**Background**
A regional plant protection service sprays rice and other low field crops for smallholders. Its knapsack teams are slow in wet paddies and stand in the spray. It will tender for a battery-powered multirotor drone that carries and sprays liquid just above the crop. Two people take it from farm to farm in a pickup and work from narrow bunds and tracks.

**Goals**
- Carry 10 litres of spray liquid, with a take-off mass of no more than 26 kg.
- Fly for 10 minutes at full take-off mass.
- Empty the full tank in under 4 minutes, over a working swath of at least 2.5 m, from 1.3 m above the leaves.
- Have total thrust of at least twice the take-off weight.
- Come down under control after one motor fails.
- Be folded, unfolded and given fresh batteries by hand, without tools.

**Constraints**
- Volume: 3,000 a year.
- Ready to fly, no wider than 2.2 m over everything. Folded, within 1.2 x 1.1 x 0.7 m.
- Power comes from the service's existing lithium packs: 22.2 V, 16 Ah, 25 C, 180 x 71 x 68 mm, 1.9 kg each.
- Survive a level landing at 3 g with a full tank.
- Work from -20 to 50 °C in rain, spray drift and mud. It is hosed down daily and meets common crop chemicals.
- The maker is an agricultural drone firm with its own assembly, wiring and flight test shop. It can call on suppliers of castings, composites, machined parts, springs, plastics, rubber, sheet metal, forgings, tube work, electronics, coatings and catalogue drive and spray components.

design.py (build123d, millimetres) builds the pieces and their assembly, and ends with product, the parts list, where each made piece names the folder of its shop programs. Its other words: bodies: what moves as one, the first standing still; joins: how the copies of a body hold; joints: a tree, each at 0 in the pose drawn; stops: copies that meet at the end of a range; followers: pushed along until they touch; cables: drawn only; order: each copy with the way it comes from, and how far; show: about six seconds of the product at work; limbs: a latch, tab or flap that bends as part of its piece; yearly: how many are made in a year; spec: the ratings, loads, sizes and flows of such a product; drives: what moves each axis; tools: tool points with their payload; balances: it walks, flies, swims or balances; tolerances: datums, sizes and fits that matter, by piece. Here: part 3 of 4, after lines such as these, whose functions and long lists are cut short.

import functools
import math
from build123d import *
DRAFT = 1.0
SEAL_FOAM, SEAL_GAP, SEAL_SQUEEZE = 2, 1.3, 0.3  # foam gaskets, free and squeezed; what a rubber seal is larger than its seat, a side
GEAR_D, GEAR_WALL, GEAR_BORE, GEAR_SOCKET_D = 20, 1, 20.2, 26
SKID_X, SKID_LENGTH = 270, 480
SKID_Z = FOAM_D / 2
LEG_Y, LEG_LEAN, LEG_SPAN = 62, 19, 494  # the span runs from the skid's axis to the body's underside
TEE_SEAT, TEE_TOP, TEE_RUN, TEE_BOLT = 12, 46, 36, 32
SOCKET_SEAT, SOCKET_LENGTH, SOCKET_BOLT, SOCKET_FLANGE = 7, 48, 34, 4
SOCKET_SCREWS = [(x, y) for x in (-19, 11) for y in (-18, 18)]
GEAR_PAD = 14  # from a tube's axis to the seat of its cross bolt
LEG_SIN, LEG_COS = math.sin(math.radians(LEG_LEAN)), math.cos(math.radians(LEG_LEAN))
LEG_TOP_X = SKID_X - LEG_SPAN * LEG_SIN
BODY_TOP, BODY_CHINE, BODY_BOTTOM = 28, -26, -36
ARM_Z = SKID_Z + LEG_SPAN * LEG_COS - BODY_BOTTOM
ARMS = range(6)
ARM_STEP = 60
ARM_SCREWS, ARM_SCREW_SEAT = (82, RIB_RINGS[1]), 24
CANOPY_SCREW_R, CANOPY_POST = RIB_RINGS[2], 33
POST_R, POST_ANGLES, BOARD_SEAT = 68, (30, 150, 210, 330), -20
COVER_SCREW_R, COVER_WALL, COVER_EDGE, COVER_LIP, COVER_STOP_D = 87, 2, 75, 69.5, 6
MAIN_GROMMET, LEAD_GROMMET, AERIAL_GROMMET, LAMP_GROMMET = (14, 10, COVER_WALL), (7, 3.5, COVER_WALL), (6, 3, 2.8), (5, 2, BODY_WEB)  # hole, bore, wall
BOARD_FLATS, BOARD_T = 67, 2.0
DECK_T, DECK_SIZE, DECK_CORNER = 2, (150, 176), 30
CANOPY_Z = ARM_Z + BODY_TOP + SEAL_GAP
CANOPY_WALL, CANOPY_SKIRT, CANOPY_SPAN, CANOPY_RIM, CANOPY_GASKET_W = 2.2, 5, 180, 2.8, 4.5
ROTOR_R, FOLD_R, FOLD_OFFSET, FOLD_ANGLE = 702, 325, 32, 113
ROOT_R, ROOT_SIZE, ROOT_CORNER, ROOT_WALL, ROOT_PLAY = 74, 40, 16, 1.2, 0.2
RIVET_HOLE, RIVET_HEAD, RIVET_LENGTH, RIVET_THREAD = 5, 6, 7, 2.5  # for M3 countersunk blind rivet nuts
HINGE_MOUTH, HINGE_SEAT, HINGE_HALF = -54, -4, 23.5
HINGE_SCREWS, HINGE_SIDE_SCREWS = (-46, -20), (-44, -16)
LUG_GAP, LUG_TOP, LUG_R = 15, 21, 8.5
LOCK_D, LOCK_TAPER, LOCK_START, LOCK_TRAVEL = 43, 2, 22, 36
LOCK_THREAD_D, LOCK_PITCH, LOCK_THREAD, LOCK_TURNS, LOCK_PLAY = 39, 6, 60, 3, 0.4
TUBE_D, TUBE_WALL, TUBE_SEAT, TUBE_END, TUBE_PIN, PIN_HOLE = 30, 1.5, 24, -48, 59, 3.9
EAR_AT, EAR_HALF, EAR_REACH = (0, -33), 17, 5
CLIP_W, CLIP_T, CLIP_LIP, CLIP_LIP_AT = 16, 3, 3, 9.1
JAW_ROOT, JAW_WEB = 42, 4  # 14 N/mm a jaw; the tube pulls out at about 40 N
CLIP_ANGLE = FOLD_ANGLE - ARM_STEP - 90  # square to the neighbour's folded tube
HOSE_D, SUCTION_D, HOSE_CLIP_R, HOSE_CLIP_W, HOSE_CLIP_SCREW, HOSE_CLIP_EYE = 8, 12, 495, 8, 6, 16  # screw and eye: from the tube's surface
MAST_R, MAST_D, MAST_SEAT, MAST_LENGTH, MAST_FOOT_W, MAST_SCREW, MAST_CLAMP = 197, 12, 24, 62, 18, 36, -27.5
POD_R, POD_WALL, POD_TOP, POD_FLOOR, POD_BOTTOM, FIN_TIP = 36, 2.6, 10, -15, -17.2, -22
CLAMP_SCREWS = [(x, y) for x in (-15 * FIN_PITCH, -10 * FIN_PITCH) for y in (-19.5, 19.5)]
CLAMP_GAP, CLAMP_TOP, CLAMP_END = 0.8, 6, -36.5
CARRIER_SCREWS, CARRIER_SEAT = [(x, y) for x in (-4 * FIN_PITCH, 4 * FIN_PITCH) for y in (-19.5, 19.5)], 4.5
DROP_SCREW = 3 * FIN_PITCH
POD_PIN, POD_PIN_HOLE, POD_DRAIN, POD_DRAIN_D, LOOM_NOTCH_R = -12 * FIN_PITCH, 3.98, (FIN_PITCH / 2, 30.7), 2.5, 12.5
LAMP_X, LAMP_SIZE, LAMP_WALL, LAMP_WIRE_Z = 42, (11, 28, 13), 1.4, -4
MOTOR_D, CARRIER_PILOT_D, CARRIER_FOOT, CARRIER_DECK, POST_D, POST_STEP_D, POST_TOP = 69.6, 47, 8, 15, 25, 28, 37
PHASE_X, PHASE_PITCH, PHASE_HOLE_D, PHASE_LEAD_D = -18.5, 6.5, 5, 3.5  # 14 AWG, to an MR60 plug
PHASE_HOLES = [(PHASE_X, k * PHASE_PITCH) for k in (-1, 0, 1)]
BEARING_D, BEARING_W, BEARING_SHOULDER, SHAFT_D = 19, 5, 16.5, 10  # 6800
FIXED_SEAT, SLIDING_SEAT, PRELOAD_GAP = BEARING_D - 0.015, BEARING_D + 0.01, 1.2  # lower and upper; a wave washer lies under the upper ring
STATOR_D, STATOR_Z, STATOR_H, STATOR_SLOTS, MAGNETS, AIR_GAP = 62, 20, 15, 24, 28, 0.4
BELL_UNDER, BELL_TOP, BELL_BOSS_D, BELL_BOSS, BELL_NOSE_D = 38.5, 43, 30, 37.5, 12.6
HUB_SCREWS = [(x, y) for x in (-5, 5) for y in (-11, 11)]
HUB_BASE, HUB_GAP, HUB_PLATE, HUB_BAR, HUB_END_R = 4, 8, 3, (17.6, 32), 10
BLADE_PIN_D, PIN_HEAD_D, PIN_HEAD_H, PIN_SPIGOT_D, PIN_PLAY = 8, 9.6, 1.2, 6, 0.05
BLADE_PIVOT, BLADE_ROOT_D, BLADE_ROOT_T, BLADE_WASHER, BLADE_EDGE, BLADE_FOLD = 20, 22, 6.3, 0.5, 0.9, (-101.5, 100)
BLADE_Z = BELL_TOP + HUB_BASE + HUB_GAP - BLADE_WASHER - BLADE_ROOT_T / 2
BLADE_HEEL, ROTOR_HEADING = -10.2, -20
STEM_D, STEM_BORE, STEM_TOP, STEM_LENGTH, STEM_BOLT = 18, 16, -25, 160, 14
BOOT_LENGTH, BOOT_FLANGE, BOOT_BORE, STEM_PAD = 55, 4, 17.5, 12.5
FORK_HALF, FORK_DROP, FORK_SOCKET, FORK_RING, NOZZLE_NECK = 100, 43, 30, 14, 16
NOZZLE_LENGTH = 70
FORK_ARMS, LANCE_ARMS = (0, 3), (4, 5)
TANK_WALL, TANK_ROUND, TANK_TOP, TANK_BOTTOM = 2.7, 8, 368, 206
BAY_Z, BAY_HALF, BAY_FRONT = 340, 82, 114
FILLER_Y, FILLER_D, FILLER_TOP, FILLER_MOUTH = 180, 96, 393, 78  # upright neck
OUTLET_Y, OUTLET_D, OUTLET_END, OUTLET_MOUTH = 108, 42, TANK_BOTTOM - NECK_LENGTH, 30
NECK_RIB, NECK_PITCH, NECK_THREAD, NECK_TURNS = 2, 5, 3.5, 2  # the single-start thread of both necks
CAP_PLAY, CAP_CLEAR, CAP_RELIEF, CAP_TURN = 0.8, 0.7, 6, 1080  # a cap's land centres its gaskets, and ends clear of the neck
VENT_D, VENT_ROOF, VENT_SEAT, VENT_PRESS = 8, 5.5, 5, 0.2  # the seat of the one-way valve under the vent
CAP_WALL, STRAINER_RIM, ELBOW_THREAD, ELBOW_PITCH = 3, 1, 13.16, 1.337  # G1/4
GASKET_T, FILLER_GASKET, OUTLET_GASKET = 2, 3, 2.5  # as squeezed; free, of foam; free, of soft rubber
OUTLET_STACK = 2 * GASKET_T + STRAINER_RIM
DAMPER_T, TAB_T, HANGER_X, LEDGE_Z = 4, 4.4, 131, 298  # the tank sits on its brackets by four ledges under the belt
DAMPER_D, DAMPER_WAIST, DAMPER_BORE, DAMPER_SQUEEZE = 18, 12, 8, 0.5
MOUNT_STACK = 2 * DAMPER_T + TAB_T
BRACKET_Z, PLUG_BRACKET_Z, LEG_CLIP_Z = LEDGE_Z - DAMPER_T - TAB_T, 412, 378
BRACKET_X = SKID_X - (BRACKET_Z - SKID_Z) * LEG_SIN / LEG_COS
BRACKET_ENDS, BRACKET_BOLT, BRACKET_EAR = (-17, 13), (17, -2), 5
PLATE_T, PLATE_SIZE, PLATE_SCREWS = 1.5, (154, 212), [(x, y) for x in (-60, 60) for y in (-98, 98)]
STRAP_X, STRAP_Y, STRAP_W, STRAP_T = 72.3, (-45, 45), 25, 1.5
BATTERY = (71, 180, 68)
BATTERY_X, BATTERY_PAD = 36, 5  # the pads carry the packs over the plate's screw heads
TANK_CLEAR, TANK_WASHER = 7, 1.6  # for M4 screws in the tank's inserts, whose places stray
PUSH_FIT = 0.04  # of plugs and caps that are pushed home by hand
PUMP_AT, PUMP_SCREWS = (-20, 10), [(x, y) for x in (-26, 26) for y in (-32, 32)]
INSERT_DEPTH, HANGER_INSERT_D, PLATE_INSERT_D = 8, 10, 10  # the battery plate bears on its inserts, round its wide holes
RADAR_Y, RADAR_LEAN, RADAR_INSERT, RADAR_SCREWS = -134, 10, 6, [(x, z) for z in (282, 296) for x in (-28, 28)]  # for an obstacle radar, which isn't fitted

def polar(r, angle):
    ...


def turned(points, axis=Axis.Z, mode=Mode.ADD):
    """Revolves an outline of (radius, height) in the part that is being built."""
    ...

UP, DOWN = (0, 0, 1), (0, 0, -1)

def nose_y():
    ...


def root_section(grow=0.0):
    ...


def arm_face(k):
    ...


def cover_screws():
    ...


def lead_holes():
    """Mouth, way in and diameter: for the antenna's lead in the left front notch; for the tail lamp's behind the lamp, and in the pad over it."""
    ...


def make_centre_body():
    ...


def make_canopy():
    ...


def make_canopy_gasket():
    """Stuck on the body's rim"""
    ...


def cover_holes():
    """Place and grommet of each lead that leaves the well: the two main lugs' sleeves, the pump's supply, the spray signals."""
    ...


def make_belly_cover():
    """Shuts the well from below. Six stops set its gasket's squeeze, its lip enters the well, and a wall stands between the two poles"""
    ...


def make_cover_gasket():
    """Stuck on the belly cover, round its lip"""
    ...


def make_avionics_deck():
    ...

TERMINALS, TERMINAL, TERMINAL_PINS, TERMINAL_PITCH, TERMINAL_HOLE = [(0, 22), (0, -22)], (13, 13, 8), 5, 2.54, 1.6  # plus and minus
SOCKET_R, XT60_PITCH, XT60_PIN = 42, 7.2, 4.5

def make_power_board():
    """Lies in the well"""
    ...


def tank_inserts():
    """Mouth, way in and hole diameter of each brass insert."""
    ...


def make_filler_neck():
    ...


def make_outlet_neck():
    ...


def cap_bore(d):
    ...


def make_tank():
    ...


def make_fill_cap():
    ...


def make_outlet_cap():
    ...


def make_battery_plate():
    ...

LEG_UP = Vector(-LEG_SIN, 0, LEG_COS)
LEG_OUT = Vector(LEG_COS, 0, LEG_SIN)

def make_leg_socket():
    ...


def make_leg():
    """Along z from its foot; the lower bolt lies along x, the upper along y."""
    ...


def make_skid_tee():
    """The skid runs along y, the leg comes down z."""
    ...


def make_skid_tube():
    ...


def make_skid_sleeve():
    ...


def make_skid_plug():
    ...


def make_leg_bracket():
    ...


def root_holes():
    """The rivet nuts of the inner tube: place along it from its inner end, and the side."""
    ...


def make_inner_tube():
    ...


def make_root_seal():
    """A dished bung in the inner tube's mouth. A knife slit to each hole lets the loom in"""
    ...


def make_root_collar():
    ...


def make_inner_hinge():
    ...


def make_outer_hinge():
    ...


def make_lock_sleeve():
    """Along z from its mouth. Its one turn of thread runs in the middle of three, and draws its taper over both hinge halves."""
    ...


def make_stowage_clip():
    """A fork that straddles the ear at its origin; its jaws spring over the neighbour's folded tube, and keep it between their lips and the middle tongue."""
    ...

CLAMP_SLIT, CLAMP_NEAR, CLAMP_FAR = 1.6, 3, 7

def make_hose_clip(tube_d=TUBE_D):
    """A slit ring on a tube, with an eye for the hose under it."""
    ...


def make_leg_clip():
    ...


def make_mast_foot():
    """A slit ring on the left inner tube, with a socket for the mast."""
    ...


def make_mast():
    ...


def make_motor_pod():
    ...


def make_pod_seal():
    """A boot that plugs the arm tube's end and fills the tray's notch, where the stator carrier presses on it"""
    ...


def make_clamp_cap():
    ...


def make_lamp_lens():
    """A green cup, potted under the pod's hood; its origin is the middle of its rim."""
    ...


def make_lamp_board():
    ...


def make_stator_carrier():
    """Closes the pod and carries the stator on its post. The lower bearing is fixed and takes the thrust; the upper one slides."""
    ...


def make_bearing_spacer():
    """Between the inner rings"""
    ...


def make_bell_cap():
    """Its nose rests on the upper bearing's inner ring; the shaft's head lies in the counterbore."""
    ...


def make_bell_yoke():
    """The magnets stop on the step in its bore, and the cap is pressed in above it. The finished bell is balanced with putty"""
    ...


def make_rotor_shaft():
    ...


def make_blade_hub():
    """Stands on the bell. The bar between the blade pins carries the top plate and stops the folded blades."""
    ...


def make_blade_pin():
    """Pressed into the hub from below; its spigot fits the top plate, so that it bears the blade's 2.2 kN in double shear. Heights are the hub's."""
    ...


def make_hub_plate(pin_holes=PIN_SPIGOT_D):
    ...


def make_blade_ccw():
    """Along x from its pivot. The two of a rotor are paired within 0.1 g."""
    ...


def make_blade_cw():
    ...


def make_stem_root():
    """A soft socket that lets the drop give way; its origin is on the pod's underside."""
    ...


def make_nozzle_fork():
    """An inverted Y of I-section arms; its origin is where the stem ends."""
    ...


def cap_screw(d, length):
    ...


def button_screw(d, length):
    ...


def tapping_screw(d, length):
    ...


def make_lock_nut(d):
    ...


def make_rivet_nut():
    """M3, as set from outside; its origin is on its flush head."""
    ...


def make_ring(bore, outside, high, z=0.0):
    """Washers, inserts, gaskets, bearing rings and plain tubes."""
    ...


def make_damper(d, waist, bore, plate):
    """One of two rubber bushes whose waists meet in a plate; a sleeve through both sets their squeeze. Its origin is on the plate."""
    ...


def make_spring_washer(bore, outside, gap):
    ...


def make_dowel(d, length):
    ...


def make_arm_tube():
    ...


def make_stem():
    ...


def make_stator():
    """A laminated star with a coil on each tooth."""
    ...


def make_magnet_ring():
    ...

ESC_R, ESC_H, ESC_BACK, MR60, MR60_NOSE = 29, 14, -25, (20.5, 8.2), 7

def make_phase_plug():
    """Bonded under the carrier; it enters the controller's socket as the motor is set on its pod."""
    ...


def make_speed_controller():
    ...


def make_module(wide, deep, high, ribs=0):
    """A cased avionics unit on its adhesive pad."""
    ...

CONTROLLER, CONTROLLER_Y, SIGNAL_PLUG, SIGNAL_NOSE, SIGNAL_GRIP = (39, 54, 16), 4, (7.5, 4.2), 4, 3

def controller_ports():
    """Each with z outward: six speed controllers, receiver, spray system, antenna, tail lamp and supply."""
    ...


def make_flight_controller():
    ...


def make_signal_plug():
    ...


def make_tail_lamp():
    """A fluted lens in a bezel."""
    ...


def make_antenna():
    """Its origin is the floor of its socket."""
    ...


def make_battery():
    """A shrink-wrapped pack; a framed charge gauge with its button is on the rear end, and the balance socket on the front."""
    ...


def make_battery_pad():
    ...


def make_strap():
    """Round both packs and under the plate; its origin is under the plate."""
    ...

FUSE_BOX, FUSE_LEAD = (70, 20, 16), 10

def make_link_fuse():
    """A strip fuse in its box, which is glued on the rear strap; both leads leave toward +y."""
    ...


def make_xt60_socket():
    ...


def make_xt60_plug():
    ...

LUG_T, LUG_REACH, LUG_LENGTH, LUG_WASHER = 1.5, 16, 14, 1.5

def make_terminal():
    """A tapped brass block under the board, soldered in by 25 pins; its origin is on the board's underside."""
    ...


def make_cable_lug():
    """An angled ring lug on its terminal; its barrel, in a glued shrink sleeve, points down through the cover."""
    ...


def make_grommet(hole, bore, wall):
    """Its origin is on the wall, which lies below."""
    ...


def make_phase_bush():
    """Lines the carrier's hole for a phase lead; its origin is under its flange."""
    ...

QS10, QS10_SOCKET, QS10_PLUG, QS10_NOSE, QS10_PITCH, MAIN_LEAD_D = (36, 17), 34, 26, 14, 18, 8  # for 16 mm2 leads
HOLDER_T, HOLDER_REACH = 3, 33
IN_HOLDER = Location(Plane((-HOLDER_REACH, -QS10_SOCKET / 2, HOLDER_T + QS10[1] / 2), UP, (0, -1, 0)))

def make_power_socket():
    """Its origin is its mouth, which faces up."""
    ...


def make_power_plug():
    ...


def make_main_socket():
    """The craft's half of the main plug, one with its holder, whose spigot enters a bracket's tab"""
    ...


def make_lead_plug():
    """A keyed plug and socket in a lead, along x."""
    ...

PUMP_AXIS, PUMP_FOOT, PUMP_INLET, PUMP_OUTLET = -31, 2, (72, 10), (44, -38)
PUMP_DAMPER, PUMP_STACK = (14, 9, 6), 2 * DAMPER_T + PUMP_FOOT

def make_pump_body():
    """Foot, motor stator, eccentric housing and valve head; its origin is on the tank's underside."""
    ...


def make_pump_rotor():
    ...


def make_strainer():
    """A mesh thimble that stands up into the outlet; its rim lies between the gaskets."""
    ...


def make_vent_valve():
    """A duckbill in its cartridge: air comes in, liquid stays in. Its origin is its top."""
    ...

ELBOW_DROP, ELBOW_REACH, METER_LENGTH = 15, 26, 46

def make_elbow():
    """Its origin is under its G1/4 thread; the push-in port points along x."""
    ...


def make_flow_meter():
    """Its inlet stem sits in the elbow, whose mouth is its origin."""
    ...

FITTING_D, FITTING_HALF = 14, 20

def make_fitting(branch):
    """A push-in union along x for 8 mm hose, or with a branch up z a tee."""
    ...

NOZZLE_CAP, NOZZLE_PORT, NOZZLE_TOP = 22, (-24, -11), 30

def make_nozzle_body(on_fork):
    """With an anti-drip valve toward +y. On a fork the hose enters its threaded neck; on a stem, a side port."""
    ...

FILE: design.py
def make_nozzle_cap():
    """A winged cap with its flat-fan tip; its origin is its top."""
    bore = 7.5 - PUSH_FIT / 2
    with BuildPart() as cap:
        turned([(bore, 0), (12.5, 0), (12.5, -13), (9, -16), (5.5, -16), (4.5, -NOZZLE_CAP), (0.6, -NOZZLE_CAP), (2.5, -14), (2.5, -10), (bore, -10)])
        with Locations((0, 0, -7)), PolarLocations(14, 2):
            Box(7, 4, 12)
        with Locations((0, 0, -NOZZLE_CAP)):
            Box(12, 1, 3, mode=Mode.SUBTRACT)
    return cap.part


def make_nozzle_nut():
    with BuildPart() as nut:
        with BuildSketch():
            RegularPolygon(10, 6, major_radius=False)
            Circle(NOZZLE_NECK / 2, mode=Mode.SUBTRACT)
        extrude(amount=5)
    return nut.part


FORK_TEE = (0, -(STEM_D + FITTING_D) / 2, FORK_SOCKET + 8)


def make_tie(round_tube):
    """A cable tie round the inner tube, or round a stem and its tee."""
    with BuildPart() as tie:
        with BuildSketch():
            if round_tube:
                add(root_section(1.1))
                add(root_section(), mode=Mode.SUBTRACT)
            else:
                for grow, mode in ((1.1, Mode.ADD), (0, Mode.SUBTRACT)):
                    Circle(STEM_D / 2 + grow, mode=mode)
                    with Locations((0, FORK_TEE[1] / 2)):
                        SlotCenterToCenter(-FORK_TEE[1], FITTING_D + 2 * grow, rotation=90, mode=mode)
        extrude(amount=2.2, both=True)
    return tie.part


# ---------------------------------------------------------------- where things stand

def aim(at, way):
    """At a point, with z along way: the side on which a screw's head or a nut stands."""
    return Location(Plane(at, z_dir=way))


def each(frames, *spots):
    return [frame * spot for frame in frames for spot in spots]


def spot(frame, *point):
    return [round(v, 2) for v in (frame * Pos(*point)).position]


def way(frame, *direction):
    return [round(v, 5) for v in (frame * Pos(*direction)).position - frame.position]


CENTRE = Pos(0, 0, ARM_Z)
ARM = [CENTRE * Rot(0, 0, ARM_STEP * k) for k in ARMS]
FOLD = each(ARM, Pos(FOLD_R, 0, 0))
POD = each(ARM, Pos(ROTOR_R, 0, 0))
ROTOR = [Pos(pod.position) * Rot(0, 0, ROTOR_HEADING) for pod in POD]
BLADE = each(ROTOR, *[Rot(0, 0, a) * Pos(BLADE_PIVOT, 0, BLADE_Z) for a in (0, 180)])
CLIP = each(FOLD, Pos(*EAR_AT) * Rot(0, 0, CLIP_ANGLE))
OUTWARD = Rot(0, 90, 0)
SPRAY_ARMS = FORK_ARMS + LANCE_ARMS
DROP = [POD[k] * Pos(0, 0, FIN_TIP) for k in SPRAY_ARMS]
STEM_END = each(DROP, Pos(0, 0, STEM_TOP - STEM_LENGTH))
FORK, LANCE = STEM_END[:2], STEM_END[2:]
FORK_NOZZLE = [Pos((fork * Pos(s * FORK_HALF, 0, -FORK_DROP)).position) * Rot(0, 0, 180) for fork in FORK for s in (-1, 1)]
LANCE_FAN = [Pos(lance.position) for lance in LANCE]  # every flat fan stands across the line of flight
HOSE_CLIP = [ARM[k] * Pos(HOSE_CLIP_R, 0, 0) for k in SPRAY_ARMS]
UNION = [ARM[k] * Pos(HOSE_CLIP_R + 76, 3, -TUBE_D / 2 - HOSE_CLIP_EYE - 14) * Rot(0, 24, 0) for k in SPRAY_ARMS]
MAST = ARM[3] * Pos(MAST_R, 0, 0)

SIDE = [Rot(0, 0, 0), Rot(0, 0, 180)]
LEG = each(SIDE, *[Pos(SKID_X, y, SKID_Z) * Rot(0, -LEG_LEAN, 0) for y in (-LEG_Y, LEG_Y)])
LEG_TOP = each(SIDE, *[Pos(LEG_TOP_X, y, ARM_Z + BODY_BOTTOM) for y in (-LEG_Y, LEG_Y)])
SKID = each(SIDE, Pos(SKID_X, 0, SKID_Z) * Rot(0, -LEG_LEAN, 0))
BRACKET = each(SIDE, *[Pos(BRACKET_X, y, BRACKET_Z) for y in (-LEG_Y, LEG_Y)])
BRACKET.append(BRACKET[3] * Pos(LEG_UP * ((PLUG_BRACKET_Z - BRACKET_Z) / LEG_COS)))  # on the left rear leg, for the main plug
BRACKET_BOLT_AT = LEG_OUT * BRACKET_BOLT[0] + LEG_UP * BRACKET_BOLT[1]
HOLDER = BRACKET[4] * Pos(HANGER_X - BRACKET_X, 0, TAB_T) * Rot(0, 0, -90)
MAIN_PLUG = HOLDER * IN_HOLDER
LEG_CLIP = LEG[0] * Pos(0, 0, (LEG_CLIP_Z - SKID_Z) / LEG_COS) * Rot(0, 0, -60) * Rot(0, -90, 0)  # on the right rear leg

BOARD = CENTRE * Pos(0, 0, BOARD_SEAT - BOARD_T)
XT60 = [arm * Pos(SOCKET_R, 0, BOARD_SEAT) for arm in ARM]
CABLE_LUG = [BOARD * Pos(x, y, -TERMINAL[2]) * Rot(0, 0, math.copysign(90, y)) for x, y in TERMINALS]
BELLY = CENTRE * Pos(0, 0, BODY_BOTTOM - SEAL_GAP)
DECK = CENTRE * Pos(0, 0, BODY_TOP + DECK_T)
PORT = [DECK * Pos(0, CONTROLLER_Y, 0) * Location(port) for port in controller_ports()]
AERIAL_ENTRY, LAMP_ENTRY = (CENTRE * aim(mouth, -inward) for mouth, inward, _ in lead_holes()[:2])
POSTS = [polar(POST_R, a) for a in POST_ANGLES]
TAIL = CENTRE * Pos(0, -nose_y(), 0) * Rot(-DRAFT, 0, 0)
PUMP = Pos(*PUMP_AT, TANK_BOTTOM)
FILL_CAP = Pos(0, FILLER_Y, FILLER_TOP + GASKET_T)
OUTLET_CAP = Pos(0, OUTLET_Y, OUTLET_END - OUTLET_STACK)
ELBOW = OUTLET_CAP * Pos(0, 0, -8)
METER = ELBOW * Pos(ELBOW_REACH, 0, -ELBOW_DROP)
MANIFOLD_X, MANIFOLD_Y, MANIFOLD_Z, MANIFOLD_PITCH = PUMP_AT[0] + PUMP_OUTLET[0], -70, 194, 46  # the middle tee faces the pump's outlet
MANIFOLD = [Pos(MANIFOLD_X + i * MANIFOLD_PITCH, MANIFOLD_Y, MANIFOLD_Z) * Rot(90 if i else -120, 0, 0) for i in (0, -1, 1)]
PUMP_PLUG, SPRAY_PLUG = Pos(-84, 16, 460), Pos(-90, 0, 460)
PACK = [Pos(s * BATTERY_X, 0, BAY_Z + PLATE_T + BATTERY_PAD) for s in (-1, 1)]
PACK_PLUG = [Location(Plane((x, 4, PACK[0].position.Z + BATTERY[2] + QS10[1] / 2), UP, (0, 1, 0))) for x in (-10, 57)]
LINK_FUSE = Pos(23.5, 4 - QS10_SOCKET - FUSE_LEAD - FUSE_BOX[1] / 2, PACK[0].position.Z + BATTERY[2] + STRAP_T)  # on the rear strap, behind the harness sockets

if __name__ == "__main__":
    m3x10, m3x35, m3_nut = button_screw(3, 10), cap_screw(3, 35), make_lock_nut(3)
    tapper, m6x20, m6_washer = tapping_screw(2.9, 9.5), button_screw(6, 20), make_ring(6.4, DAMPER_D, TANK_WASHER)

    def copies(piece, places):
        return [place * piece for place in places]

    def bolted(frames, at, along, reach):
        """Places of the cross bolts, and of their nuts."""
        return [each(frames, aim(Vector(at) + Vector(along) * s * reach, Vector(along) * s)) for s in (1, -1)]

    def either_side(frames, plate):
        """Places of the two dampers of each mount."""
        return each(frames, aim((0, 0, DAMPER_T), DOWN), Pos(0, 0, DAMPER_T + plate))

    socket_bolts, socket_nuts = bolted(LEG_TOP, LEG_UP * -SOCKET_BOLT, (0, 1, 0), GEAR_PAD)
    leg_bolts, leg_nuts = bolted(LEG, (0, 0, TEE_BOLT), (1, 0, 0), GEAR_PAD)
    skid_bolts, skid_nuts = bolted(LEG, (0, 0, 0), (1, 0, 0), GEAR_PAD)
    bracket_bolts, bracket_nuts = bolted(BRACKET, BRACKET_BOLT_AT, (0, 1, 0), BRACKET_EAR)
    root_bolts, root_nuts = bolted(DROP, (0, 0, STEM_TOP - STEM_BOLT), (0, 1, 0), STEM_PAD)
    fork_bolts, fork_nuts = bolted(FORK, (0, 0, STEM_BOLT), (0, 1, 0), STEM_PAD)
    lance_bolts, lance_nuts = bolted(LANCE, (0, 0, STEM_BOLT), (0, 1, 0), STEM_D / 2)
    pivot_bolts, pivot_nuts = bolted(FOLD, (0, FOLD_OFFSET, 0), UP, LUG_TOP)
    bearings = [Pos(0, 0, CARRIER_FOOT), Pos(0, 0, POST_TOP - BEARING_W)]
    hub_top = BELL_TOP + HUB_BASE + HUB_GAP
    inserts = [aim(Vector(mouth), -Vector(inward)) for mouth, inward, _ in tank_inserts()]

    assembly = Compound(children=[
        CENTRE * make_centre_body(),  # Centre body-1
        Pos(0, 0, CANOPY_Z) * make_canopy(),  # Canopy-1
        CENTRE * Pos(0, 0, BODY_TOP) * make_canopy_gasket(),  # Canopy gasket-1
        *copies(make_ring(3, 4, 6, -6), each(ARM, Pos(CANOPY_SCREW_R, 0, CANOPY_POST))),  # Canopy insert
        *copies(button_screw(3, 8), each(ARM, Pos(CANOPY_SCREW_R, 0, CANOPY_POST + CANOPY_WALL))),  # Canopy screw
        BELLY * make_belly_cover(),  # Belly cover-1
        BELLY * make_cover_gasket(),  # Cover gasket-1
        *copies(make_grommet(*MAIN_GROMMET), [BELLY * Pos(*p) for p, _ in cover_holes()[:2]]),  # Main grommet
        *copies(make_grommet(*LEAD_GROMMET), [BELLY * Pos(*p) for p, _ in cover_holes()[2:]]),  # Lead grommet
        AERIAL_ENTRY * make_grommet(*AERIAL_GROMMET),  # Antenna grommet-1
        LAMP_ENTRY * make_grommet(*LAMP_GROMMET),  # Tail grommet-1
        *copies(tapper, [BELLY * aim((*p, -COVER_WALL), DOWN) for p in cover_screws()]),  # Cover screw
        BOARD * make_power_board(),  # Power board-1
        *copies(tapper, [BOARD * aim((*p, 0), DOWN) for p in POSTS]),  # Board screw
        *copies(make_xt60_socket(), XT60),  # Motor socket
        *copies(make_xt60_plug(), XT60),  # Motor plug
        *copies(make_terminal(), [BOARD * Pos(*p) for p in TERMINALS]),  # Power terminal
        *copies(make_cable_lug(), CABLE_LUG),  # Cable lug
        *copies(make_ring(6.4, 14, LUG_WASHER), each(CABLE_LUG, aim((0, 0, -LUG_T), DOWN))),  # Terminal washer
        *copies(button_screw(6, 10), each(CABLE_LUG, aim((0, 0, -LUG_T - LUG_WASHER), DOWN))),  # Terminal screw
        DECK * Pos(0, 0, -DECK_T) * make_avionics_deck(),  # Avionics deck-1
        *copies(tapper, [DECK * Pos(*p) for p in POSTS]),  # Deck screw
        DECK * Pos(0, CONTROLLER_Y, 0) * make_flight_controller(),  # Flight controller-1
        *copies(make_signal_plug(), PORT),  # Signal plug
        DECK * Pos(-47, 0, 0) * make_module(39, 50, 14),  # Power module-1
        DECK * Pos(0, -66, 0) * make_module(46, 28, 13),  # Receiver-1
        TAIL * make_tail_lamp(),  # Tail lamp-1

        MAST * make_mast_foot(),  # Mast foot-1
        MAST * Pos(0, 0, MAST_SEAT) * make_mast(),  # Mast-1
        MAST * Pos(0, 0, MAST_SEAT + MAST_LENGTH) * make_antenna(),  # Antenna-1
        *copies(tapper, [MAST * aim((0, -CLAMP_NEAR, MAST_CLAMP), (0, -1, 0)), MAST * aim((MAST_D / 2 + 2.5, 0, MAST_SCREW), (1, 0, 0))]),  # Mast screw
        MAST * Pos(25, 0, 0) * OUTWARD * make_tie(True),  # Arm tie-1

        *copies(make_leg_socket(), LEG_TOP),  # Leg socket
        *copies(tapping_screw(3.5, 16), each(LEG_TOP, *[aim((*p, -SOCKET_FLANGE), DOWN) for p in SOCKET_SCREWS])),  # Socket screw
        *copies(make_leg(), each(LEG, Pos(0, 0, TEE_SEAT))),  # Leg
        *copies(make_skid_tee(), LEG),  # Skid tee
        *copies(make_skid_tube(), SKID),  # Skid tube
        *copies(m3x35, socket_bolts + leg_bolts + skid_bolts),  # Gear bolt
        *copies(m3_nut, socket_nuts + leg_nuts + skid_nuts),  # Gear nut
        *copies(make_skid_sleeve(), each(SKID, *[aim((0, s * SKID_LENGTH / 2, 0), (0, -s, 0)) for s in (1, -1)])),  # Skid sleeve
        *copies(make_skid_plug(), each(SKID, *[aim((0, s * SKID_LENGTH / 2, 0), (0, s, 0)) for s in (1, -1)])),  # Skid plug
        *copies(make_leg_bracket(), BRACKET),  # Leg bracket
        *copies(cap_screw(3, 16), bracket_bolts),  # Bracket bolt
        *copies(m3_nut, bracket_nuts),  # Bracket nut
        HOLDER * make_main_socket(),  # Main socket-1
        MAIN_PLUG * make_power_plug(),  # Main plug-1
        HOLDER * Pos(0, 0, HOLDER_T) * m6x20,  # Plug bolt-1
        HOLDER * aim((0, 0, -TAB_T), DOWN) * m6_washer,  # Plug washer-1
        HOLDER * aim((0, 0, -TAB_T - TANK_WASHER), DOWN) * make_lock_nut(6),  # Plug nut-1
        LEG_CLIP * make_leg_clip(),  # Leg clip-1
        LEG_CLIP * aim((0, -CLAMP_NEAR, -GEAR_D / 2 - HOSE_CLIP_SCREW), (0, -1, 0)) * tapper,  # Leg clip screw-1

        Pos(0, 0, 0) * make_tank(),  # Tank-1
        Pos(0, FILLER_Y, FILLER_TOP) * make_filler_neck(),  # Filler neck-1
        Pos(0, OUTLET_Y, OUTLET_END) * Rot(0, 180, 0) * make_outlet_neck(),  # Outlet neck-1
        *copies(make_ring(6, HANGER_INSERT_D, INSERT_DEPTH, -INSERT_DEPTH), inserts[:4]),  # Hanger insert
        *copies(make_ring(4, PLATE_INSERT_D, INSERT_DEPTH, -INSERT_DEPTH), inserts[4:8]),  # Plate insert
        *copies(make_ring(4, 5, INSERT_DEPTH, -INSERT_DEPTH), inserts[8:12]),  # Tank insert
        *copies(make_ring(4, 5, RADAR_INSERT, -RADAR_INSERT), inserts[12:]),  # Radar insert
        *copies(make_damper(DAMPER_D, DAMPER_WAIST, DAMPER_BORE, TAB_T), either_side(inserts[:4], TAB_T)),  # Tank damper
        *copies(make_ring(6.2, DAMPER_BORE, MOUNT_STACK), inserts[:4]),  # Hanger sleeve
        *copies(m6_washer, each(inserts[:4], Pos(0, 0, MOUNT_STACK))),  # Hanger washer
        *copies(m6x20, each(inserts[:4], Pos(0, 0, MOUNT_STACK + TANK_WASHER))),  # Hanger screw
        FILL_CAP * make_ring(82, cap_bore(FILLER_D), FILLER_GASKET, -FILLER_GASKET),  # Filler gasket-1
        FILL_CAP * make_fill_cap(),  # Fill cap-1
        FILL_CAP * Pos(0, 0, VENT_ROOF) * make_vent_valve(),  # Vent valve-1
        OUTLET_CAP * make_outlet_cap(),  # Outlet cap-1
        OUTLET_CAP * Pos(0, 0, GASKET_T) * make_strainer(),  # Strainer-1
        *copies(make_ring(25, OUTLET_D - 2 * NECK_RIB, OUTLET_GASKET), each([OUTLET_CAP], *[Pos(0, 0, z + (GASKET_T - OUTLET_GASKET) / 2) for z in (GASKET_T + STRAINER_RIM, 0)])),  # Outlet gasket
        ELBOW * make_elbow(),  # Elbow-1
        METER * make_flow_meter(),  # Flow meter-1
        PUMP * make_pump_body(),  # Pump-1
        PUMP * Pos(0, 0, PUMP_AXIS) * make_pump_rotor(),  # Pump rotor-1
        PUMP_PLUG * make_lead_plug(),  # Pump plug-1
        SPRAY_PLUG * make_lead_plug(),  # Spray plug-1
        *copies(make_damper(*PUMP_DAMPER, PUMP_FOOT), either_side(inserts[8:12], PUMP_FOOT)),  # Pump damper
        *copies(make_ring(4.2, PUMP_DAMPER[2], PUMP_STACK), inserts[8:12]),  # Pump sleeve
        *copies(button_screw(4, 18), each(inserts[8:12], Pos(0, 0, PUMP_STACK + TANK_WASHER))),  # Pump screw
        *copies(make_ring(4.3, 12, TANK_WASHER), each(inserts[4:8], Pos(0, 0, PLATE_T)) + each(inserts[8:12], Pos(0, 0, PUMP_STACK))),  # Tank washer
        *copies(make_fitting(True), MANIFOLD + each(FORK, Pos(*FORK_TEE))),  # Hose tee
        Pos(0, 0, BAY_Z) * make_battery_plate(),  # Battery plate-1
        *copies(button_screw(4, 10), each(inserts[4:8], Pos(0, 0, PLATE_T + TANK_WASHER))),  # Plate screw
        PACK[0] * make_battery(),  # Left battery-1
        PACK[1] * make_battery(),  # Right battery-1
        *copies(make_power_plug(), PACK_PLUG),  # Pack plug
        *copies(make_power_socket(), PACK_PLUG),  # Harness socket
        *copies(make_battery_pad(), PACK),  # Battery pad
        *copies(make_strap(), [Pos(0, y, BAY_Z) for y in STRAP_Y]),  # Battery strap
        LINK_FUSE * make_link_fuse(),  # Link fuse-1

        *copies(make_inner_tube(), each(ARM, Pos(ROOT_R, 0, 0))),  # Inner tube
        *copies(make_rivet_nut(), each(ARM, *[aim(Vector(ROOT_R + x, 0, 0) + Vector(side) * (ROOT_SIZE / 2), side) for x, side in root_holes()])),  # Tube nut
        *copies(make_root_seal(), each(ARM, Pos(ROOT_R, 0, 0))),  # Root seal
        *copies(m3x10, each(ARM, *[aim((u, 0, -ARM_SCREW_SEAT), DOWN) for u in ARM_SCREWS])),  # Arm screw
        *copies(make_root_collar(), [ARM[k] * Pos(arm_face(k), 0, 0) * OUTWARD for k in ARMS]),  # Root collar
        *copies(make_inner_hinge(), FOLD),  # Inner hinge
        *copies(m3x10, each(FOLD, *[aim((x, 0, s * (HINGE_HALF + 0.5)), (0, 0, s)) for s in (1, -1) for x in HINGE_SCREWS],
                           *[aim((x, s * HINGE_HALF, 0), (0, s, 0)) for s in (1, -1) for x in HINGE_SIDE_SCREWS])),  # Hinge screw
        *copies(make_stowage_clip(), CLIP),  # Stowage clip
        *copies(tapper, each(CLIP, *[aim((0, 0, s * (EAR_HALF + CLIP_T)), (0, 0, s)) for s in (1, -1)])),  # Clip screw
        *copies(cap_screw(5, 50), pivot_bolts),  # Pivot bolt
        *copies(make_lock_nut(5), pivot_nuts),  # Pivot nut
        *copies(make_outer_hinge(), FOLD),  # Outer hinge
        *copies(make_lock_sleeve(), each(FOLD, Pos(LOCK_START, 0, 0) * OUTWARD)),  # Lock sleeve
        *copies(make_arm_tube(), each(FOLD, Pos(TUBE_SEAT, 0, 0) * OUTWARD)),  # Arm tube
        *copies(make_dowel(4, 35), each(FOLD, Pos(TUBE_PIN, 0, -17.5))),  # Tube pin

        *copies(make_motor_pod(), POD),  # Motor pod
        *copies(make_dowel(4, 10), each(POD, Pos(POD_PIN, 0, FIN_TIP))),  # Pod pin
        *copies(make_pod_seal(), each(POD, Pos(TUBE_END, 0, 0))),  # Pod seal
        *copies(make_clamp_cap(), POD),  # Clamp cap
        *copies(cap_screw(3, 12), each(POD, *[Pos(*p, CLAMP_TOP) for p in CLAMP_SCREWS])),  # Clamp screw
        *copies(make_speed_controller(), POD),  # Speed controller
        *copies(make_lamp_lens(), each(POD, Pos(LAMP_X, 0, 0))),  # Lamp lens
        *copies(make_lamp_board(), each(POD, Pos(LAMP_X, 0, 0) * Rot(180, 0, 0))),  # Lamp board
        *copies(make_stator_carrier(), POD),  # Stator carrier
        *copies(cap_screw(3, 10), each(POD, *[aim((*p, CARRIER_SEAT), DOWN) for p in CARRIER_SCREWS])),  # Carrier screw
        *copies(make_phase_bush(), each(POD, *[Pos(*p, CARRIER_DECK) for p in PHASE_HOLES])),  # Phase grommet
        *copies(make_phase_plug(), each(POD, Pos(PHASE_X, 0, POD_FLOOR + ESC_H))),  # Phase plug
        *copies(make_stator(), POD),  # Stator
        *copies(make_ring(13.3, BEARING_D, BEARING_W), each(POD, *bearings)),  # Bearing outer ring
        *copies(make_ring(SHAFT_D, 12.9, BEARING_W), each(ROTOR, *bearings)),  # Bearing inner ring
        *copies(make_bearing_spacer(), each(ROTOR, Pos(0, 0, CARRIER_FOOT + BEARING_W))),  # Bearing spacer
        *copies(make_spring_washer(15, 18.6, PRELOAD_GAP), each(POD, bearings[1] * Pos(0, 0, -PRELOAD_GAP))),  # Preload spring
        *copies(make_rotor_shaft(), ROTOR),  # Rotor shaft
        *copies(make_bell_cap(), ROTOR),  # Bell cap
        *copies(make_bell_yoke(), ROTOR),  # Bell yoke
        *copies(make_magnet_ring(), ROTOR),  # Magnet ring
        *copies(make_ring(4.3, 12, 1), each(ROTOR, Pos(0, 0, CARRIER_FOOT - 1))),  # Retaining washer
        *copies(button_screw(4, 8), each(ROTOR, aim((0, 0, CARRIER_FOOT - 1), DOWN))),  # Retaining screw
        *copies(make_blade_hub(), each(ROTOR, Pos(0, 0, BELL_TOP))),  # Blade hub
        *copies(make_blade_pin(), each(BLADE, Pos(0, 0, BELL_TOP - BLADE_Z))),  # Blade pin
        *copies(make_hub_plate(), each(ROTOR, Pos(0, 0, hub_top))),  # Hub plate
        *copies(button_screw(3, 20), each(ROTOR, *[Pos(*p, hub_top + HUB_PLATE) for p in HUB_SCREWS])),  # Hub screw
        *copies(button_screw(4, 8), each(BLADE, Pos(0, 0, hub_top + HUB_PLATE - BLADE_Z))),  # Blade screw
        *copies(make_ring(BLADE_PIN_D + 0.2, 18, BLADE_WASHER), each(BLADE, Pos(0, 0, BLADE_ROOT_T / 2))),  # Blade washer
        *copies(make_spring_washer(BLADE_PIN_D + 0.4, 15.8, HUB_GAP - BLADE_WASHER - BLADE_ROOT_T), each(BLADE, Pos(0, 0, BELL_TOP + HUB_BASE - BLADE_Z))),  # Blade spring
        *copies(make_blade_cw(), [BLADE[2 * k + i] for k in ARMS[0::2] for i in (0, 1)]),  # Propeller blade CW
        *copies(make_blade_ccw(), [BLADE[2 * k + i] for k in ARMS[1::2] for i in (0, 1)]),  # Propeller blade CCW

        *copies(make_stem_root(), DROP),  # Stem root
        *copies(make_ring(3.2, 7, 0.5), each(DROP, *[aim((s * DROP_SCREW, 0, -BOOT_FLANGE), DOWN) for s in (1, -1)])),  # Root washer
        *copies(m3x10, each(DROP, *[aim((s * DROP_SCREW, 0, -BOOT_FLANGE - 0.5), DOWN) for s in (1, -1)])),  # Root screw
        *copies(make_stem(), STEM_END),  # Stem
        *copies(button_screw(3, 30), root_bolts + fork_bolts),  # Stem bolt
        *copies(button_screw(3, 25), lance_bolts),  # Nozzle bolt
        *copies(m3_nut, root_nuts + fork_nuts + lance_nuts),  # Stem nut
        *copies(make_nozzle_fork(), FORK),  # Nozzle fork
        *copies(make_tie(False), each(FORK, Pos(0, 0, FORK_TEE[2] + 12))),  # Tee tie
        *copies(make_nozzle_body(True), FORK_NOZZLE),  # Fork nozzle
        *copies(make_nozzle_nut(), each(FORK_NOZZLE, Pos(0, 0, FORK_RING))),  # Nozzle nut
        *copies(make_nozzle_body(False), LANCE),  # Stem nozzle
        *copies(make_nozzle_cap(), each(FORK_NOZZLE + LANCE_FAN, Pos(0, 0, NOZZLE_CAP - NOZZLE_LENGTH))),  # Nozzle cap
        *copies(make_hose_clip(), HOSE_CLIP),  # Hose clip
        *copies(tapper, each(HOSE_CLIP, aim((0, -CLAMP_NEAR, -TUBE_D / 2 - HOSE_CLIP_SCREW), (0, -1, 0)))),  # Hose clip screw
        *copies(make_fitting(False), UNION),  # Hose union
    ])


# ---------------------------------------------------------------- the product

def n(name, *numbers):
    return [f"{name}-{i}" for i in numbers]


def of(k, *names):
    """The copies that belong to the k-th arm, leg or drop; (name, count) where each has several."""
    pairs = [item if isinstance(item, tuple) else (item, 1) for item in names]
    return [f"{name}-{count * k + i + 1}" for name, count in pairs for i in range(count)]


def every(name, count):
    return of(0, (name, count))


def blade_name(k, i):
    return f"Propeller blade {'CCW' if k % 2 else 'CW'}-{k // 2 * 2 + i + 1}"


def made(material, finish, **more):
    return {"material": material, "finish": finish, **more}


def unit(name, finish, material, grams, **more):
    return {"bought": name, "finish": finish, "material": material, "grams": grams, **more}


def thread(male, d, pitch, start, end):
    return {"male": male, "d": d, "pitch": pitch, "from": list(start), "to": list(end)}


NYLON, BLACK, ALLOY = "PA6-GF30", "#1c1c1e plastic", "aluminium 6061-T6"
ANODISED, PAINTED = "#19191b anodised", "#19191b paint"
PUMP_NAME = "brushless diaphragm pump 12S 44.4 V 60 W, 3.2 L/min at 0.35 MPa, with driver and motor"
MOTOR_NAME = "frameless brushless outrunner motor 6215, 180 rpm/V, 44.4 V, sensorless"
PACK_NAME = "LiPo battery 6S 22.2 V 16 Ah 25 C with cell monitor (BMS), thermistor and balance socket"
MADE = {
    "Centre body": made(NYLON, BLACK), "Canopy": made("ASA", "#ffc20e plastic"), "Belly cover": made(NYLON, BLACK),
    "Canopy gasket": made("foam", "black foam"), "Cover gasket": made("foam", "black foam"),
    "Root seal": made("rubber EPDM", "black rubber"), "Pod seal": made("silicone", "black rubber"),
    "Avionics deck": made("phenolic laminate", BLACK), "Power board": made("FR4", "black"), "Lamp board": made("FR4", "white"),
    "Mast foot": made(NYLON, BLACK), "Mast": made(ALLOY, ANODISED),
    "Leg socket": made(NYLON, BLACK), "Leg": made(ALLOY, ANODISED), "Skid tee": made(NYLON, BLACK), "Skid tube": made(ALLOY, ANODISED),
    "Skid sleeve": made("foam", "#55504a foam"), "Skid plug": made("rubber EPDM", "black rubber"), "Leg bracket": made(NYLON, BLACK),
    "Tank": made("HDPE", "#f1e9cf plastic"), "Filler neck": made("HDPE", BLACK), "Outlet neck": made("HDPE", "#f1e9cf plastic"), "Fill cap": made("HDPE", BLACK),
    "Outlet cap": made("PP", BLACK, threads=[thread(False, ELBOW_THREAD, ELBOW_PITCH, (0, 0, -8), (0, 0, 0))]),
    "Battery plate": made("aluminium 5052-H32", ANODISED),
    "Inner tube": made("aluminium 6063-T6", ANODISED), "Root collar": made("rubber EPDM", "black rubber"),
    "Inner hinge": made(NYLON, BLACK), "Outer hinge": made(NYLON, BLACK), "Lock sleeve": made(NYLON, BLACK),
    "Stowage clip": made(NYLON, BLACK), "Hose clip": made("PA6", BLACK), "Leg clip": made("PA6", BLACK),
    "Motor pod": made("aluminium A380", PAINTED), "Clamp cap": made("aluminium A380", PAINTED), "Lamp lens": made("PC", "#35f08a plastic"),
    # The yoke is plated with black zinc
    "Stator carrier": made(ALLOY, ANODISED), "Bell cap": made(ALLOY, ANODISED), "Bell yoke": made("structural steel S355", "blackened steel"),
    "Rotor shaft": made("stainless steel 420", "stainless steel"), "Blade hub": made(ALLOY, ANODISED), "Hub plate": made("aluminium 5052-H32", ANODISED),
    "Bearing spacer": made(ALLOY, "aluminium"), "Blade pin": made("stainless steel 420", "stainless steel"),
    "Propeller blade CW": made(NYLON, "#2a2b2d plastic"), "Propeller blade CCW": made(NYLON, "#2a2b2d plastic"),
    "Stem root": made("silicone", "black rubber"), "Nozzle fork": made(NYLON, BLACK),
}
STANDARD = {
    "ISO7380 M3x8": ["Canopy screw"], "ISO7380 M3x10": ["Root screw", "Arm screw", "Hinge screw"], "ISO7380 M3x20": ["Hub screw"], "ISO7380 M3x25": ["Nozzle bolt"],
    "ISO7380 M3x30": ["Stem bolt"], "ISO7380 M4x8": ["Retaining screw", "Blade screw"], "ISO7380 M4x10": ["Plate screw"], "ISO7380 M4x18": ["Pump screw"],
    "ISO7380 M6x10": ["Terminal screw"], "ISO7380 M6x20": ["Hanger screw", "Plug bolt"],
    "ISO4762 M3x10": ["Carrier screw"], "ISO4762 M3x12": ["Clamp screw"], "ISO4762 M3x16": ["Bracket bolt"], "ISO4762 M3x35": ["Gear bolt"], "ISO4762 M5x50": ["Pivot bolt"],
    "TAPPING 2.9x9.5": ["Cover screw", "Board screw", "Deck screw", "Mast screw", "Clip screw", "Hose clip screw", "Leg clip screw"], "TAPPING 3.5x16": ["Socket screw"],
    "ISO10511 M3": ["Gear nut", "Bracket nut", "Stem nut"], "ISO7040 M5": ["Pivot nut"], "ISO7040 M6": ["Plug nut"],
    "INSERT M3x6": ["Canopy insert"], "INSERT M4x8": ["Tank insert"], "INSERT M4x6": ["Radar insert"],
    "ISO7089 M3": ["Root washer"], "ISO2338 4x35": ["Tube pin"], "ISO2338 4x10": ["Pod pin"], "BEARING 6800": ["Bearing outer ring", "Bearing inner ring"],
}
UNITS = {
    **{name: unit(f"rubber grommet, bore {bore}, for a {hole} mm hole", "black rubber", "rubber EPDM", grams) for name, (hole, bore, _), grams in (
        ("Main grommet", MAIN_GROMMET, 0.7), ("Lead grommet", LEAD_GROMMET, 0.3), ("Antenna grommet", AERIAL_GROMMET, 0.3), ("Tail grommet", LAMP_GROMMET, 0.2))},
    "Tube nut": unit("countersunk blind rivet nut M3, stainless", "stainless steel", "stainless steel 304", 0.7, set=True,
                     threads=[thread(False, 3, 0.5, (0, 0, -RIVET_THREAD), (0, 0, -RIVET_LENGTH))]),
    "Motor socket": unit("XT60 board socket 60 A", "#f2c200 plastic", "PA6", 4), "Motor plug": unit("XT60 cable plug 60 A", "#f2c200 plastic", "PA6", 4),
    "Power terminal": unit("tinned brass board terminal M6, 25 pins, 250 A", "tin", "brass C360", 10, threads=[thread(False, 6, 1, (0, 0, -TERMINAL[2]), (0, 0, -0.4))]),
    "Cable lug": unit("angled tinned ring lug 16 mm2, M6, with insulating sleeve", "tin", "copper", 8),
    "Terminal washer": unit("DIN 6796 conical washer M6, stainless, tightened flat", "stainless steel", "stainless steel 301", 1.4),
    "Main socket": unit("QS10 anti-spark socket with holder, 180 A, 400 A peak", BLACK, "PA6", 38), "Harness socket": unit("QS10 anti-spark socket 180 A, 400 A peak", BLACK, "PA6", 30),
    "Link fuse": unit("slow strip fuse 250 A, 70 V DC, breaks 2,500 A, in a sealed box", BLACK, "PA6", 50),
    **{name: unit("QS10 anti-spark plug 180 A, 400 A peak", BLACK, "PA6", 28) for name in ("Main plug", "Pack plug")},
    "Phase plug": unit("MR60 three-pole plug 30 A, 60 A peak", "#f2c200 plastic", "PA6", 4), "Signal plug": unit("JST GH latching signal plug", "white plastic", "PA6", 0.2),
    "Flight controller": unit("flight controller with IMU and barometer, 5 V 3 W", "#3a3d42 paint", "aluminium 6061-T6", 56),
    "Power module": unit("power module 12S to 5 V 3 A, with voltage signal", BLACK, "ABS", 35), "Receiver": unit("radio receiver 2.4 GHz with telemetry, 5 V 1 W", BLACK, "ABS", 20),
    "Tail lamp": unit("status LED lamp 5 V 0.5 W", "#4a504c plastic", "PC", 8), "Antenna": unit("GNSS antenna with compass, 5 V 0.5 W", "#f4f2ee plastic", "ASA", 45),
    "Arm tie": unit("cable tie 4.5 x 200", "white plastic", "PA6", 1), "Tee tie": unit("cable tie 4.5 x 120", "#b9b6a8 plastic", "PA6", 1),
    "Hanger insert": unit("knurled brass insert M6, 10 x 8", "brass", "brass C360", 3.4, threads=[thread(False, 6, 1, (0, 0, 0), (0, 0, -INSERT_DEPTH))]),
    "Plate insert": unit("knurled brass insert M4, 10 x 8", "brass", "brass C360", 4.5, threads=[thread(False, 4, 0.7, (0, 0, 0), (0, 0, -INSERT_DEPTH))]),
    "Tank damper": unit("flanged rubber bush 8 x 12 x 18", "black rubber", "rubber EPDM", 1.2), "Pump damper": unit("flanged rubber bush 6 x 9 x 14", "black rubber", "rubber EPDM", 0.7),
    "Hanger sleeve": unit("stainless spacer sleeve 6.2 x 8 x 12.4", "stainless steel", "stainless steel 304", 2),
    "Pump sleeve": unit("stainless spacer sleeve 4.2 x 6 x 10", "stainless steel", "stainless steel 304", 1.1),
    **{name: unit("ISO 7093 large washer M6, stainless", "stainless steel", "stainless steel 304", 2.8) for name in ("Hanger washer", "Plug washer")},
    "Vent valve": unit("press-in duckbill check valve 8 mm, FKM, opens at 5 mbar", BLACK, "PP", 0.3),
    "Filler gasket": unit("closed-cell EPDM foam gasket 82 x 92.8 x 3", "black foam", "foam", 1),
    "Outlet gasket": unit("flat EPDM gasket 25 x 38 x 2.5, 40 Shore A", "black rubber", "rubber EPDM", 2),
    "Pump plug": unit("sealed two-pole plug and socket 7 A", BLACK, "PA6", 3), "Spray plug": unit("sealed four-pole signal plug and socket", BLACK, "PA6", 3),
    "Strainer": unit("thimble strainer, 50 mesh", "stainless steel", "stainless steel 304", 6),
    "Elbow": unit("push-in elbow G1/4 to 12 mm hose", BLACK, "acetal (POM)", 22, threads=[thread(True, ELBOW_THREAD, ELBOW_PITCH, (0, 0, 0), (0, 0, 8))]),
    "Flow meter": unit("turbine flow meter 0.3 to 6 L/min, 5 V", "#efe9c8 plastic", "acetal (POM)", 35),
    "Pump": unit(PUMP_NAME, BLACK, NYLON, 320), "Pump rotor": unit(PUMP_NAME, ANODISED, ALLOY, 70),
    "Hose tee": unit("push-in tee for 8 mm hose", BLACK, "acetal (POM)", 12), "Hose union": unit("push-in union for 8 mm hose", BLACK, "acetal (POM)", 8),
    "Left battery": unit(PACK_NAME, "#d2452a plastic", "PVC", 1900), "Right battery": unit(PACK_NAME, "#151517 plastic", "PVC", 1900),
    "Battery strap": unit("hook-and-loop strap 25 x 500", "black fabric", "fabric", 12),
    "Arm tube": unit("roll-wrapped carbon fibre tube 30 x 27 x 305, cross drilled", "#242426 plastic", "carbon fibre", 63),
    "Stem": unit("roll-wrapped carbon fibre tube 18 x 16 x 160, cross drilled", "#242426 plastic", "carbon fibre", 13),
    "Stator": unit(MOTOR_NAME, "copper", "electrical steel M270-35A", 215), "Magnet ring": unit(MOTOR_NAME, "nickel", "NdFeB", 40),
    "Speed controller": unit("potted FOC speed controller (ESC) 12S 80 A with MR60 socket and 5 V lamp output", "#26342a plastic", "FR4", 70),
    "Retaining washer": unit("ISO 7093 large washer M4, stainless", "stainless steel", "stainless steel 304", 0.8),
    "Tank washer": unit("DIN 7349 thick washer M4, stainless", "stainless steel", "stainless steel 304", 1.2),
    "Phase grommet": unit("silicone grommet for a 5 mm hole", "black rubber", "silicone", 0.1),
    "Battery pad": unit("self-adhesive foam pad 63 x 176 x 5", "black foam", "foam", 7),
    "Blade washer": unit("nylon friction washer 8.2 x 18 x 0.5", "white plastic", "PA6", 0.1),
    "Blade spring": unit("bowed spring washer 8.4 x 15.8 x 0.25, 2.4 free, 20 N/mm", "stainless steel", "stainless steel 301", 0.3, flexible=True),
    "Preload spring": unit("wave spring washer 15 x 18.6 x 0.25, 2.2 free, 30 N/mm", "stainless steel", "stainless steel 301", 0.2, flexible=True),
    "Fork nozzle": unit("bulkhead nozzle body with anti-drip valve, push-in 8 mm", BLACK, "acetal (POM)", 26, threads=[thread(True, NOZZLE_NECK, 1.5, (0, 0, 2), (0, 0, FORK_RING + 8))]),
    "Nozzle nut": unit("plastic bulkhead nut M16 x 1.5", BLACK, "acetal (POM)", 1, threads=[thread(False, NOZZLE_NECK, 1.5, (0, 0, 0), (0, 0, 5))]),
    "Stem nozzle": unit("lance nozzle body with anti-drip valve, push-in 8 mm", BLACK, "acetal (POM)", 28),
    "Nozzle cap": unit("nozzle cap with 110-015 flat-fan tip", "#12a06e plastic", "acetal (POM)", 6),
}

bodies = {"frame": ["Centre body-1"], "pump rotor": ["Pump rotor-1"], "fill cap": ["Fill cap-1", "Filler gasket-1", "Vent valve-1"]}
joints, joins, stops, drives, limbs, followers = [], [], [], [], [], []


# Every screw in a metal thread without a lock nut is set with thread locker, and the elbow's thread is sealed with tape; neither has a join
def join(how, *pairs):
    joins.extend([a, b, how] for a, b in pairs)


def blades_in(k):
    """The rotor turned across its arm, and both blades laid back along it."""
    return {f"rotor {k + 1}": (90 + ARM_STEP * k - ROTOR_HEADING + 180) % 360 - 180, f"blade {k + 1}a": 88, f"blade {k + 1}b": -88}


UNSCREWED = LOCK_TRAVEL / LOCK_PITCH * 360

for k in ARMS:
    i, after = k + 1, (k + 1) % 6
    bodies[f"arm {i}"] = of(k, "Outer hinge", "Arm tube", "Tube pin", "Motor pod", "Clamp cap", ("Clamp screw", 4), "Speed controller", "Lamp lens", "Lamp board",
                            "Stator carrier", ("Carrier screw", 4), ("Phase grommet", 3), "Phase plug", "Stator", ("Bearing outer ring", 2), "Preload spring", "Pod pin", "Pod seal")
    bodies[f"sleeve {i}"] = of(k, "Lock sleeve")
    bodies[f"rotor {i}"] = of(k, "Bell cap", "Bell yoke", "Magnet ring", "Rotor shaft", ("Bearing inner ring", 2), "Bearing spacer", "Retaining washer", "Retaining screw",
                              "Blade hub", ("Blade pin", 2), "Hub plate", ("Hub screw", 4), ("Blade screw", 2), ("Blade washer", 2), ("Blade spring", 2))
    joints += [
        # All arms are first swung to 80, and then home. The sleeve holds an arm open, the next arm's clip holds it folded.
        {"name": f"fold {i}", "type": "hinge", "on": "frame", "moves": f"arm {i}", "at": spot(FOLD[k], 0, FOLD_OFFSET, 0), "axis": [0, 0, 1], "range": [0, FOLD_ANGLE],
         "after": {f"sleeve {i}": UNSCREWED, f"sleeve {after + 1}": UNSCREWED, **blades_in(k), **blades_in(after), **blades_in((k + 2) % 6), f"fold {after + 1}": 80},
         "holds_by": of(k, "Lock sleeve", "Inner hinge")},
        # The sleeve leaves its thread after three turns, and is slid the rest of the way
        {"name": f"sleeve {i}", "type": "screw", "on": f"arm {i}", "moves": f"sleeve {i}", "at": spot(FOLD[k], LOCK_START, 0, 0), "axis": way(ARM[k], 1, 0, 0),
         "pitch": LOCK_PITCH, "range": [0, UNSCREWED], "comes_out": True},
        {"name": f"rotor {i}", "type": "hinge", "on": f"arm {i}", "moves": f"rotor {i}", "at": spot(POD[k], 0, 0, STATOR_Z), "axis": [0, 0, 1]}]
    stops += [{"joint": f"fold {i}", "at": 0, "between": of(k, "Outer hinge", "Inner hinge")},
              {"joint": f"fold {i}", "at": FOLD_ANGLE, "between": of(k, "Arm tube") + of(after, "Stowage clip")}]
    # Direct drive: 42.5 N at 3,850 rpm and 1.3 N m in hover, 100 N at 5,900 rpm and 3 N m.
    drives.append({"joint": f"rotor {i}", "by": of(k, "Stator", "Magnet ring"), "rated": 1.3, "peak": 3.0, "speed": 36000, "brake": False})
    for s, letter in ((1, "a"), (-1, "b")):
        name, root = f"jaw {after + 1}{letter}", JAW_ROOT + 1.5
        limbs.append({"name": name, "of": f"Stowage clip-{after + 1}", "box": [[root, -CLIP_W, min(10 * s, 25 * s)], [root + 55, CLIP_W, max(10 * s, 25 * s)]],
                      "at": spot(CLIP[after], root, 0, s * TUBE_D / 2), "axis": way(CLIP[after], 0, -s, 0), "range": [0, 6]})
        followers.append({"joint": name, "between": [name] + of(k, "Arm tube"), "toward": -1})
    for b, letter in enumerate("ab"):
        name = f"blade {i}{letter}"
        bodies[name] = [blade_name(k, b)]
        swing = list(BLADE_FOLD) if k % 2 else [-end for end in reversed(BLADE_FOLD)]
        joints.append({"name": name, "type": "hinge", "on": f"rotor {i}", "moves": name, "at": spot(BLADE[2 * k + b], 0, 0, 0), "axis": [0, 0, 1],
                       "range": swing, "holds_by": [f"Blade spring-{2 * k + b + 1}", blade_name(k, b)]})
        stops += [{"joint": name, "at": end, "between": [blade_name(k, b), f"Blade hub-{i}"]} for end in swing]
    join("press", (f"Canopy insert-{i}", "Centre body-1"), of(k, "Motor plug", "Motor socket"), of(k, "Root collar", "Inner tube"), of(k, "Tube pin", "Outer hinge"),
         of(k, "Root seal", "Inner tube"), of(k, "Pod seal", "Arm tube"), of(k, "Pod pin", "Motor pod"), of(k, "Rotor shaft", "Bell cap"), of(k, "Bell cap", "Bell yoke"),
         *[(piece, f"Stator carrier-{i}") for piece in of(k, ("Phase grommet", 3)) + n("Bearing outer ring", 2 * k + 1)], *[(pin, f"Blade hub-{i}") for pin in of(k, ("Blade pin", 2))],
         *[(ring, f"Rotor shaft-{i}") for ring in of(k, ("Bearing inner ring", 2))])
    join("glue", of(k, "Arm tube", "Outer hinge"), of(k, "Speed controller", "Motor pod"), of(k, "Lamp lens", "Motor pod"), of(k, "Lamp board", "Motor pod"),
         of(k, "Stator", "Stator carrier"), of(k, "Magnet ring", "Bell yoke"), of(k, "Phase plug", "Stator carrier"))
    join("stake", *[(nut, f"Inner tube-{i}") for nut in of(k, ("Tube nut", len(root_holes())))])
    join("solder", (f"Motor socket-{i}", "Power board-1"))
    join("clamp", of(k, "Motor pod", "Arm tube"), of(k, "Clamp cap", "Arm tube"))

for d, k in enumerate(SPRAY_ARMS):
    bodies[f"arm {k + 1}"] += of(d, "Stem root", ("Root washer", 2), ("Root screw", 2), "Stem", "Stem bolt", "Stem nut", "Hose clip", "Hose clip screw", "Hose union") + n("Stem nut", d + 5)
    join("clamp", (f"Hose clip-{d + 1}", f"Arm tube-{k + 1}"))
    if k in FORK_ARMS:
        bodies[f"arm {k + 1}"] += of(d, "Nozzle fork", "Tee tie", ("Fork nozzle", 2), ("Nozzle nut", 2), ("Nozzle cap", 2)) + n("Stem bolt", d + 5) + n("Hose tee", d + 4)
        join("tie", of(d, "Tee tie", "Stem"), (f"Tee tie-{d + 1}", f"Hose tee-{d + 4}"))
        join("press", *zip(of(d, ("Nozzle cap", 2)), of(d, ("Fork nozzle", 2))))
    else:
        bodies[f"arm {k + 1}"] += of(d - 2, "Stem nozzle", "Nozzle bolt") + n("Nozzle cap", d + 3)
        join("press", (f"Nozzle cap-{d + 3}", f"Stem nozzle-{d - 1}"))

join("glue", *[(module, "Avionics deck-1") for module in ("Flight controller-1", "Power module-1", "Receiver-1")], ("Tail lamp-1", "Centre body-1"), ("Antenna-1", "Mast-1"),
     ("Battery pad-1", "Battery plate-1"), ("Battery pad-2", "Battery plate-1"), ("Canopy gasket-1", "Centre body-1"), ("Cover gasket-1", "Belly cover-1"),
     ("Link fuse-1", "Battery strap-1"))
join("weld", ("Filler neck-1", "Tank-1"), ("Outlet neck-1", "Tank-1"))
join("rests", ("Pack plug-1", "Left battery-1"), ("Pack plug-2", "Right battery-1"))
join("solder", *[(terminal, "Power board-1") for terminal in every("Power terminal", 2)])
join("clamp", ("Mast foot-1", "Inner tube-4"), ("Leg clip-1", "Leg-1"), ("Leg bracket-5", "Leg-4"), *[of(j, "Leg bracket", "Leg") for j in range(4)])
join("press", ("Main plug-1", "Main socket-1"), ("Flow meter-1", "Elbow-1"), ("Strainer-1", "Outlet cap-1"),
     ("Vent valve-1", "Fill cap-1"), ("Filler gasket-1", "Fill cap-1"), *zip(every("Pack plug", 2), every("Harness socket", 2)),
     *[(grommet, "Belly cover-1") for grommet in every("Main grommet", 2) + every("Lead grommet", 2)], ("Antenna grommet-1", "Centre body-1"), ("Tail grommet-1", "Centre body-1"),
     *[(plug, "Flight controller-1") for plug in every("Signal plug", len(PORT))],
     *[(insert, "Tank-1") for insert in every("Hanger insert", 4) + every("Plate insert", 4) + every("Tank insert", 4) + every("Radar insert", 4)],
     *[(f"{end}-{j + 1}", f"Skid tube-{j // 2 + 1}") for j in range(4) for end in ("Skid sleeve", "Skid plug")])
join("tie", ("Arm tie-1", "Inner tube-4"), *[(strap, held) for strap in every("Battery strap", 2) for held in ("Left battery-1", "Right battery-1", "Battery plate-1")])
joints += [{"name": "pump", "type": "hinge", "on": "frame", "moves": "pump rotor", "at": spot(PUMP, -42, 0, PUMP_AXIS), "axis": [1, 0, 0]},
           {"name": "fill cap", "type": "screw", "on": "frame", "moves": "fill cap", "at": [0, FILLER_Y, FILLER_TOP], "axis": [0, 0, 1], "pitch": NECK_PITCH,
            "range": [0, CAP_TURN], "comes_out": True}]
drives.append({"joint": "pump", "by": ["Pump-1", "Pump rotor-1"], "rated": 0.12, "peak": 0.3, "speed": 18000, "brake": False})


def put(names, side=UP, travel=60, **more):
    return {"put": [names] if isinstance(names, str) else names, "from": list(side), "travel": travel, **more}


def screwed(names, frame, side, lead, degrees, travel):
    """Brought along the frame's axis, and turned home on its thread."""
    side = Vector(way(frame, *side))
    return {"put": [names] if isinstance(names, str) else names, "path": [list(side * lead * degrees / 360), list(side * travel)], "lead": lead, "at": spot(frame, 0, 0, 0)}


def laid_in(names, how):
    return {"put": [names] if isinstance(names, str) else names, "in_place": how}


def group(name, first, steps, side, travel):
    return [{"group": name, "steps": [{"put": [first]}, *steps]}, put("@" + name, side, travel)]


def cross_bolt(bolt, nut, frame, *along):
    return [put(bolt, way(frame, *along), 40), put(nut, way(frame, *[-v for v in along]), 12)]


order = [{"put": ["Centre body-1"]}, put(every("Canopy insert", 6), UP, 15), put("Antenna grommet-1", way(AERIAL_ENTRY, *UP), 15), put("Tail grommet-1", UP, 15)]
order += group("power board", "Power board-1", [put(every("Motor socket", 6)), *[put(every(name, 2), DOWN) for name in ("Power terminal", "Cable lug", "Terminal washer", "Terminal screw")]], DOWN, 60)
order += [put(every("Board screw", 4), DOWN), put(every("Leg socket", 4), DOWN), put(every("Socket screw", 16), DOWN, 20)]
order += group("belly cover", "Belly cover-1", [put("Cover gasket-1"), put(every("Main grommet", 2) + every("Lead grommet", 2), DOWN, 15)], DOWN, 30) + [put(every("Cover screw", 6), DOWN)]
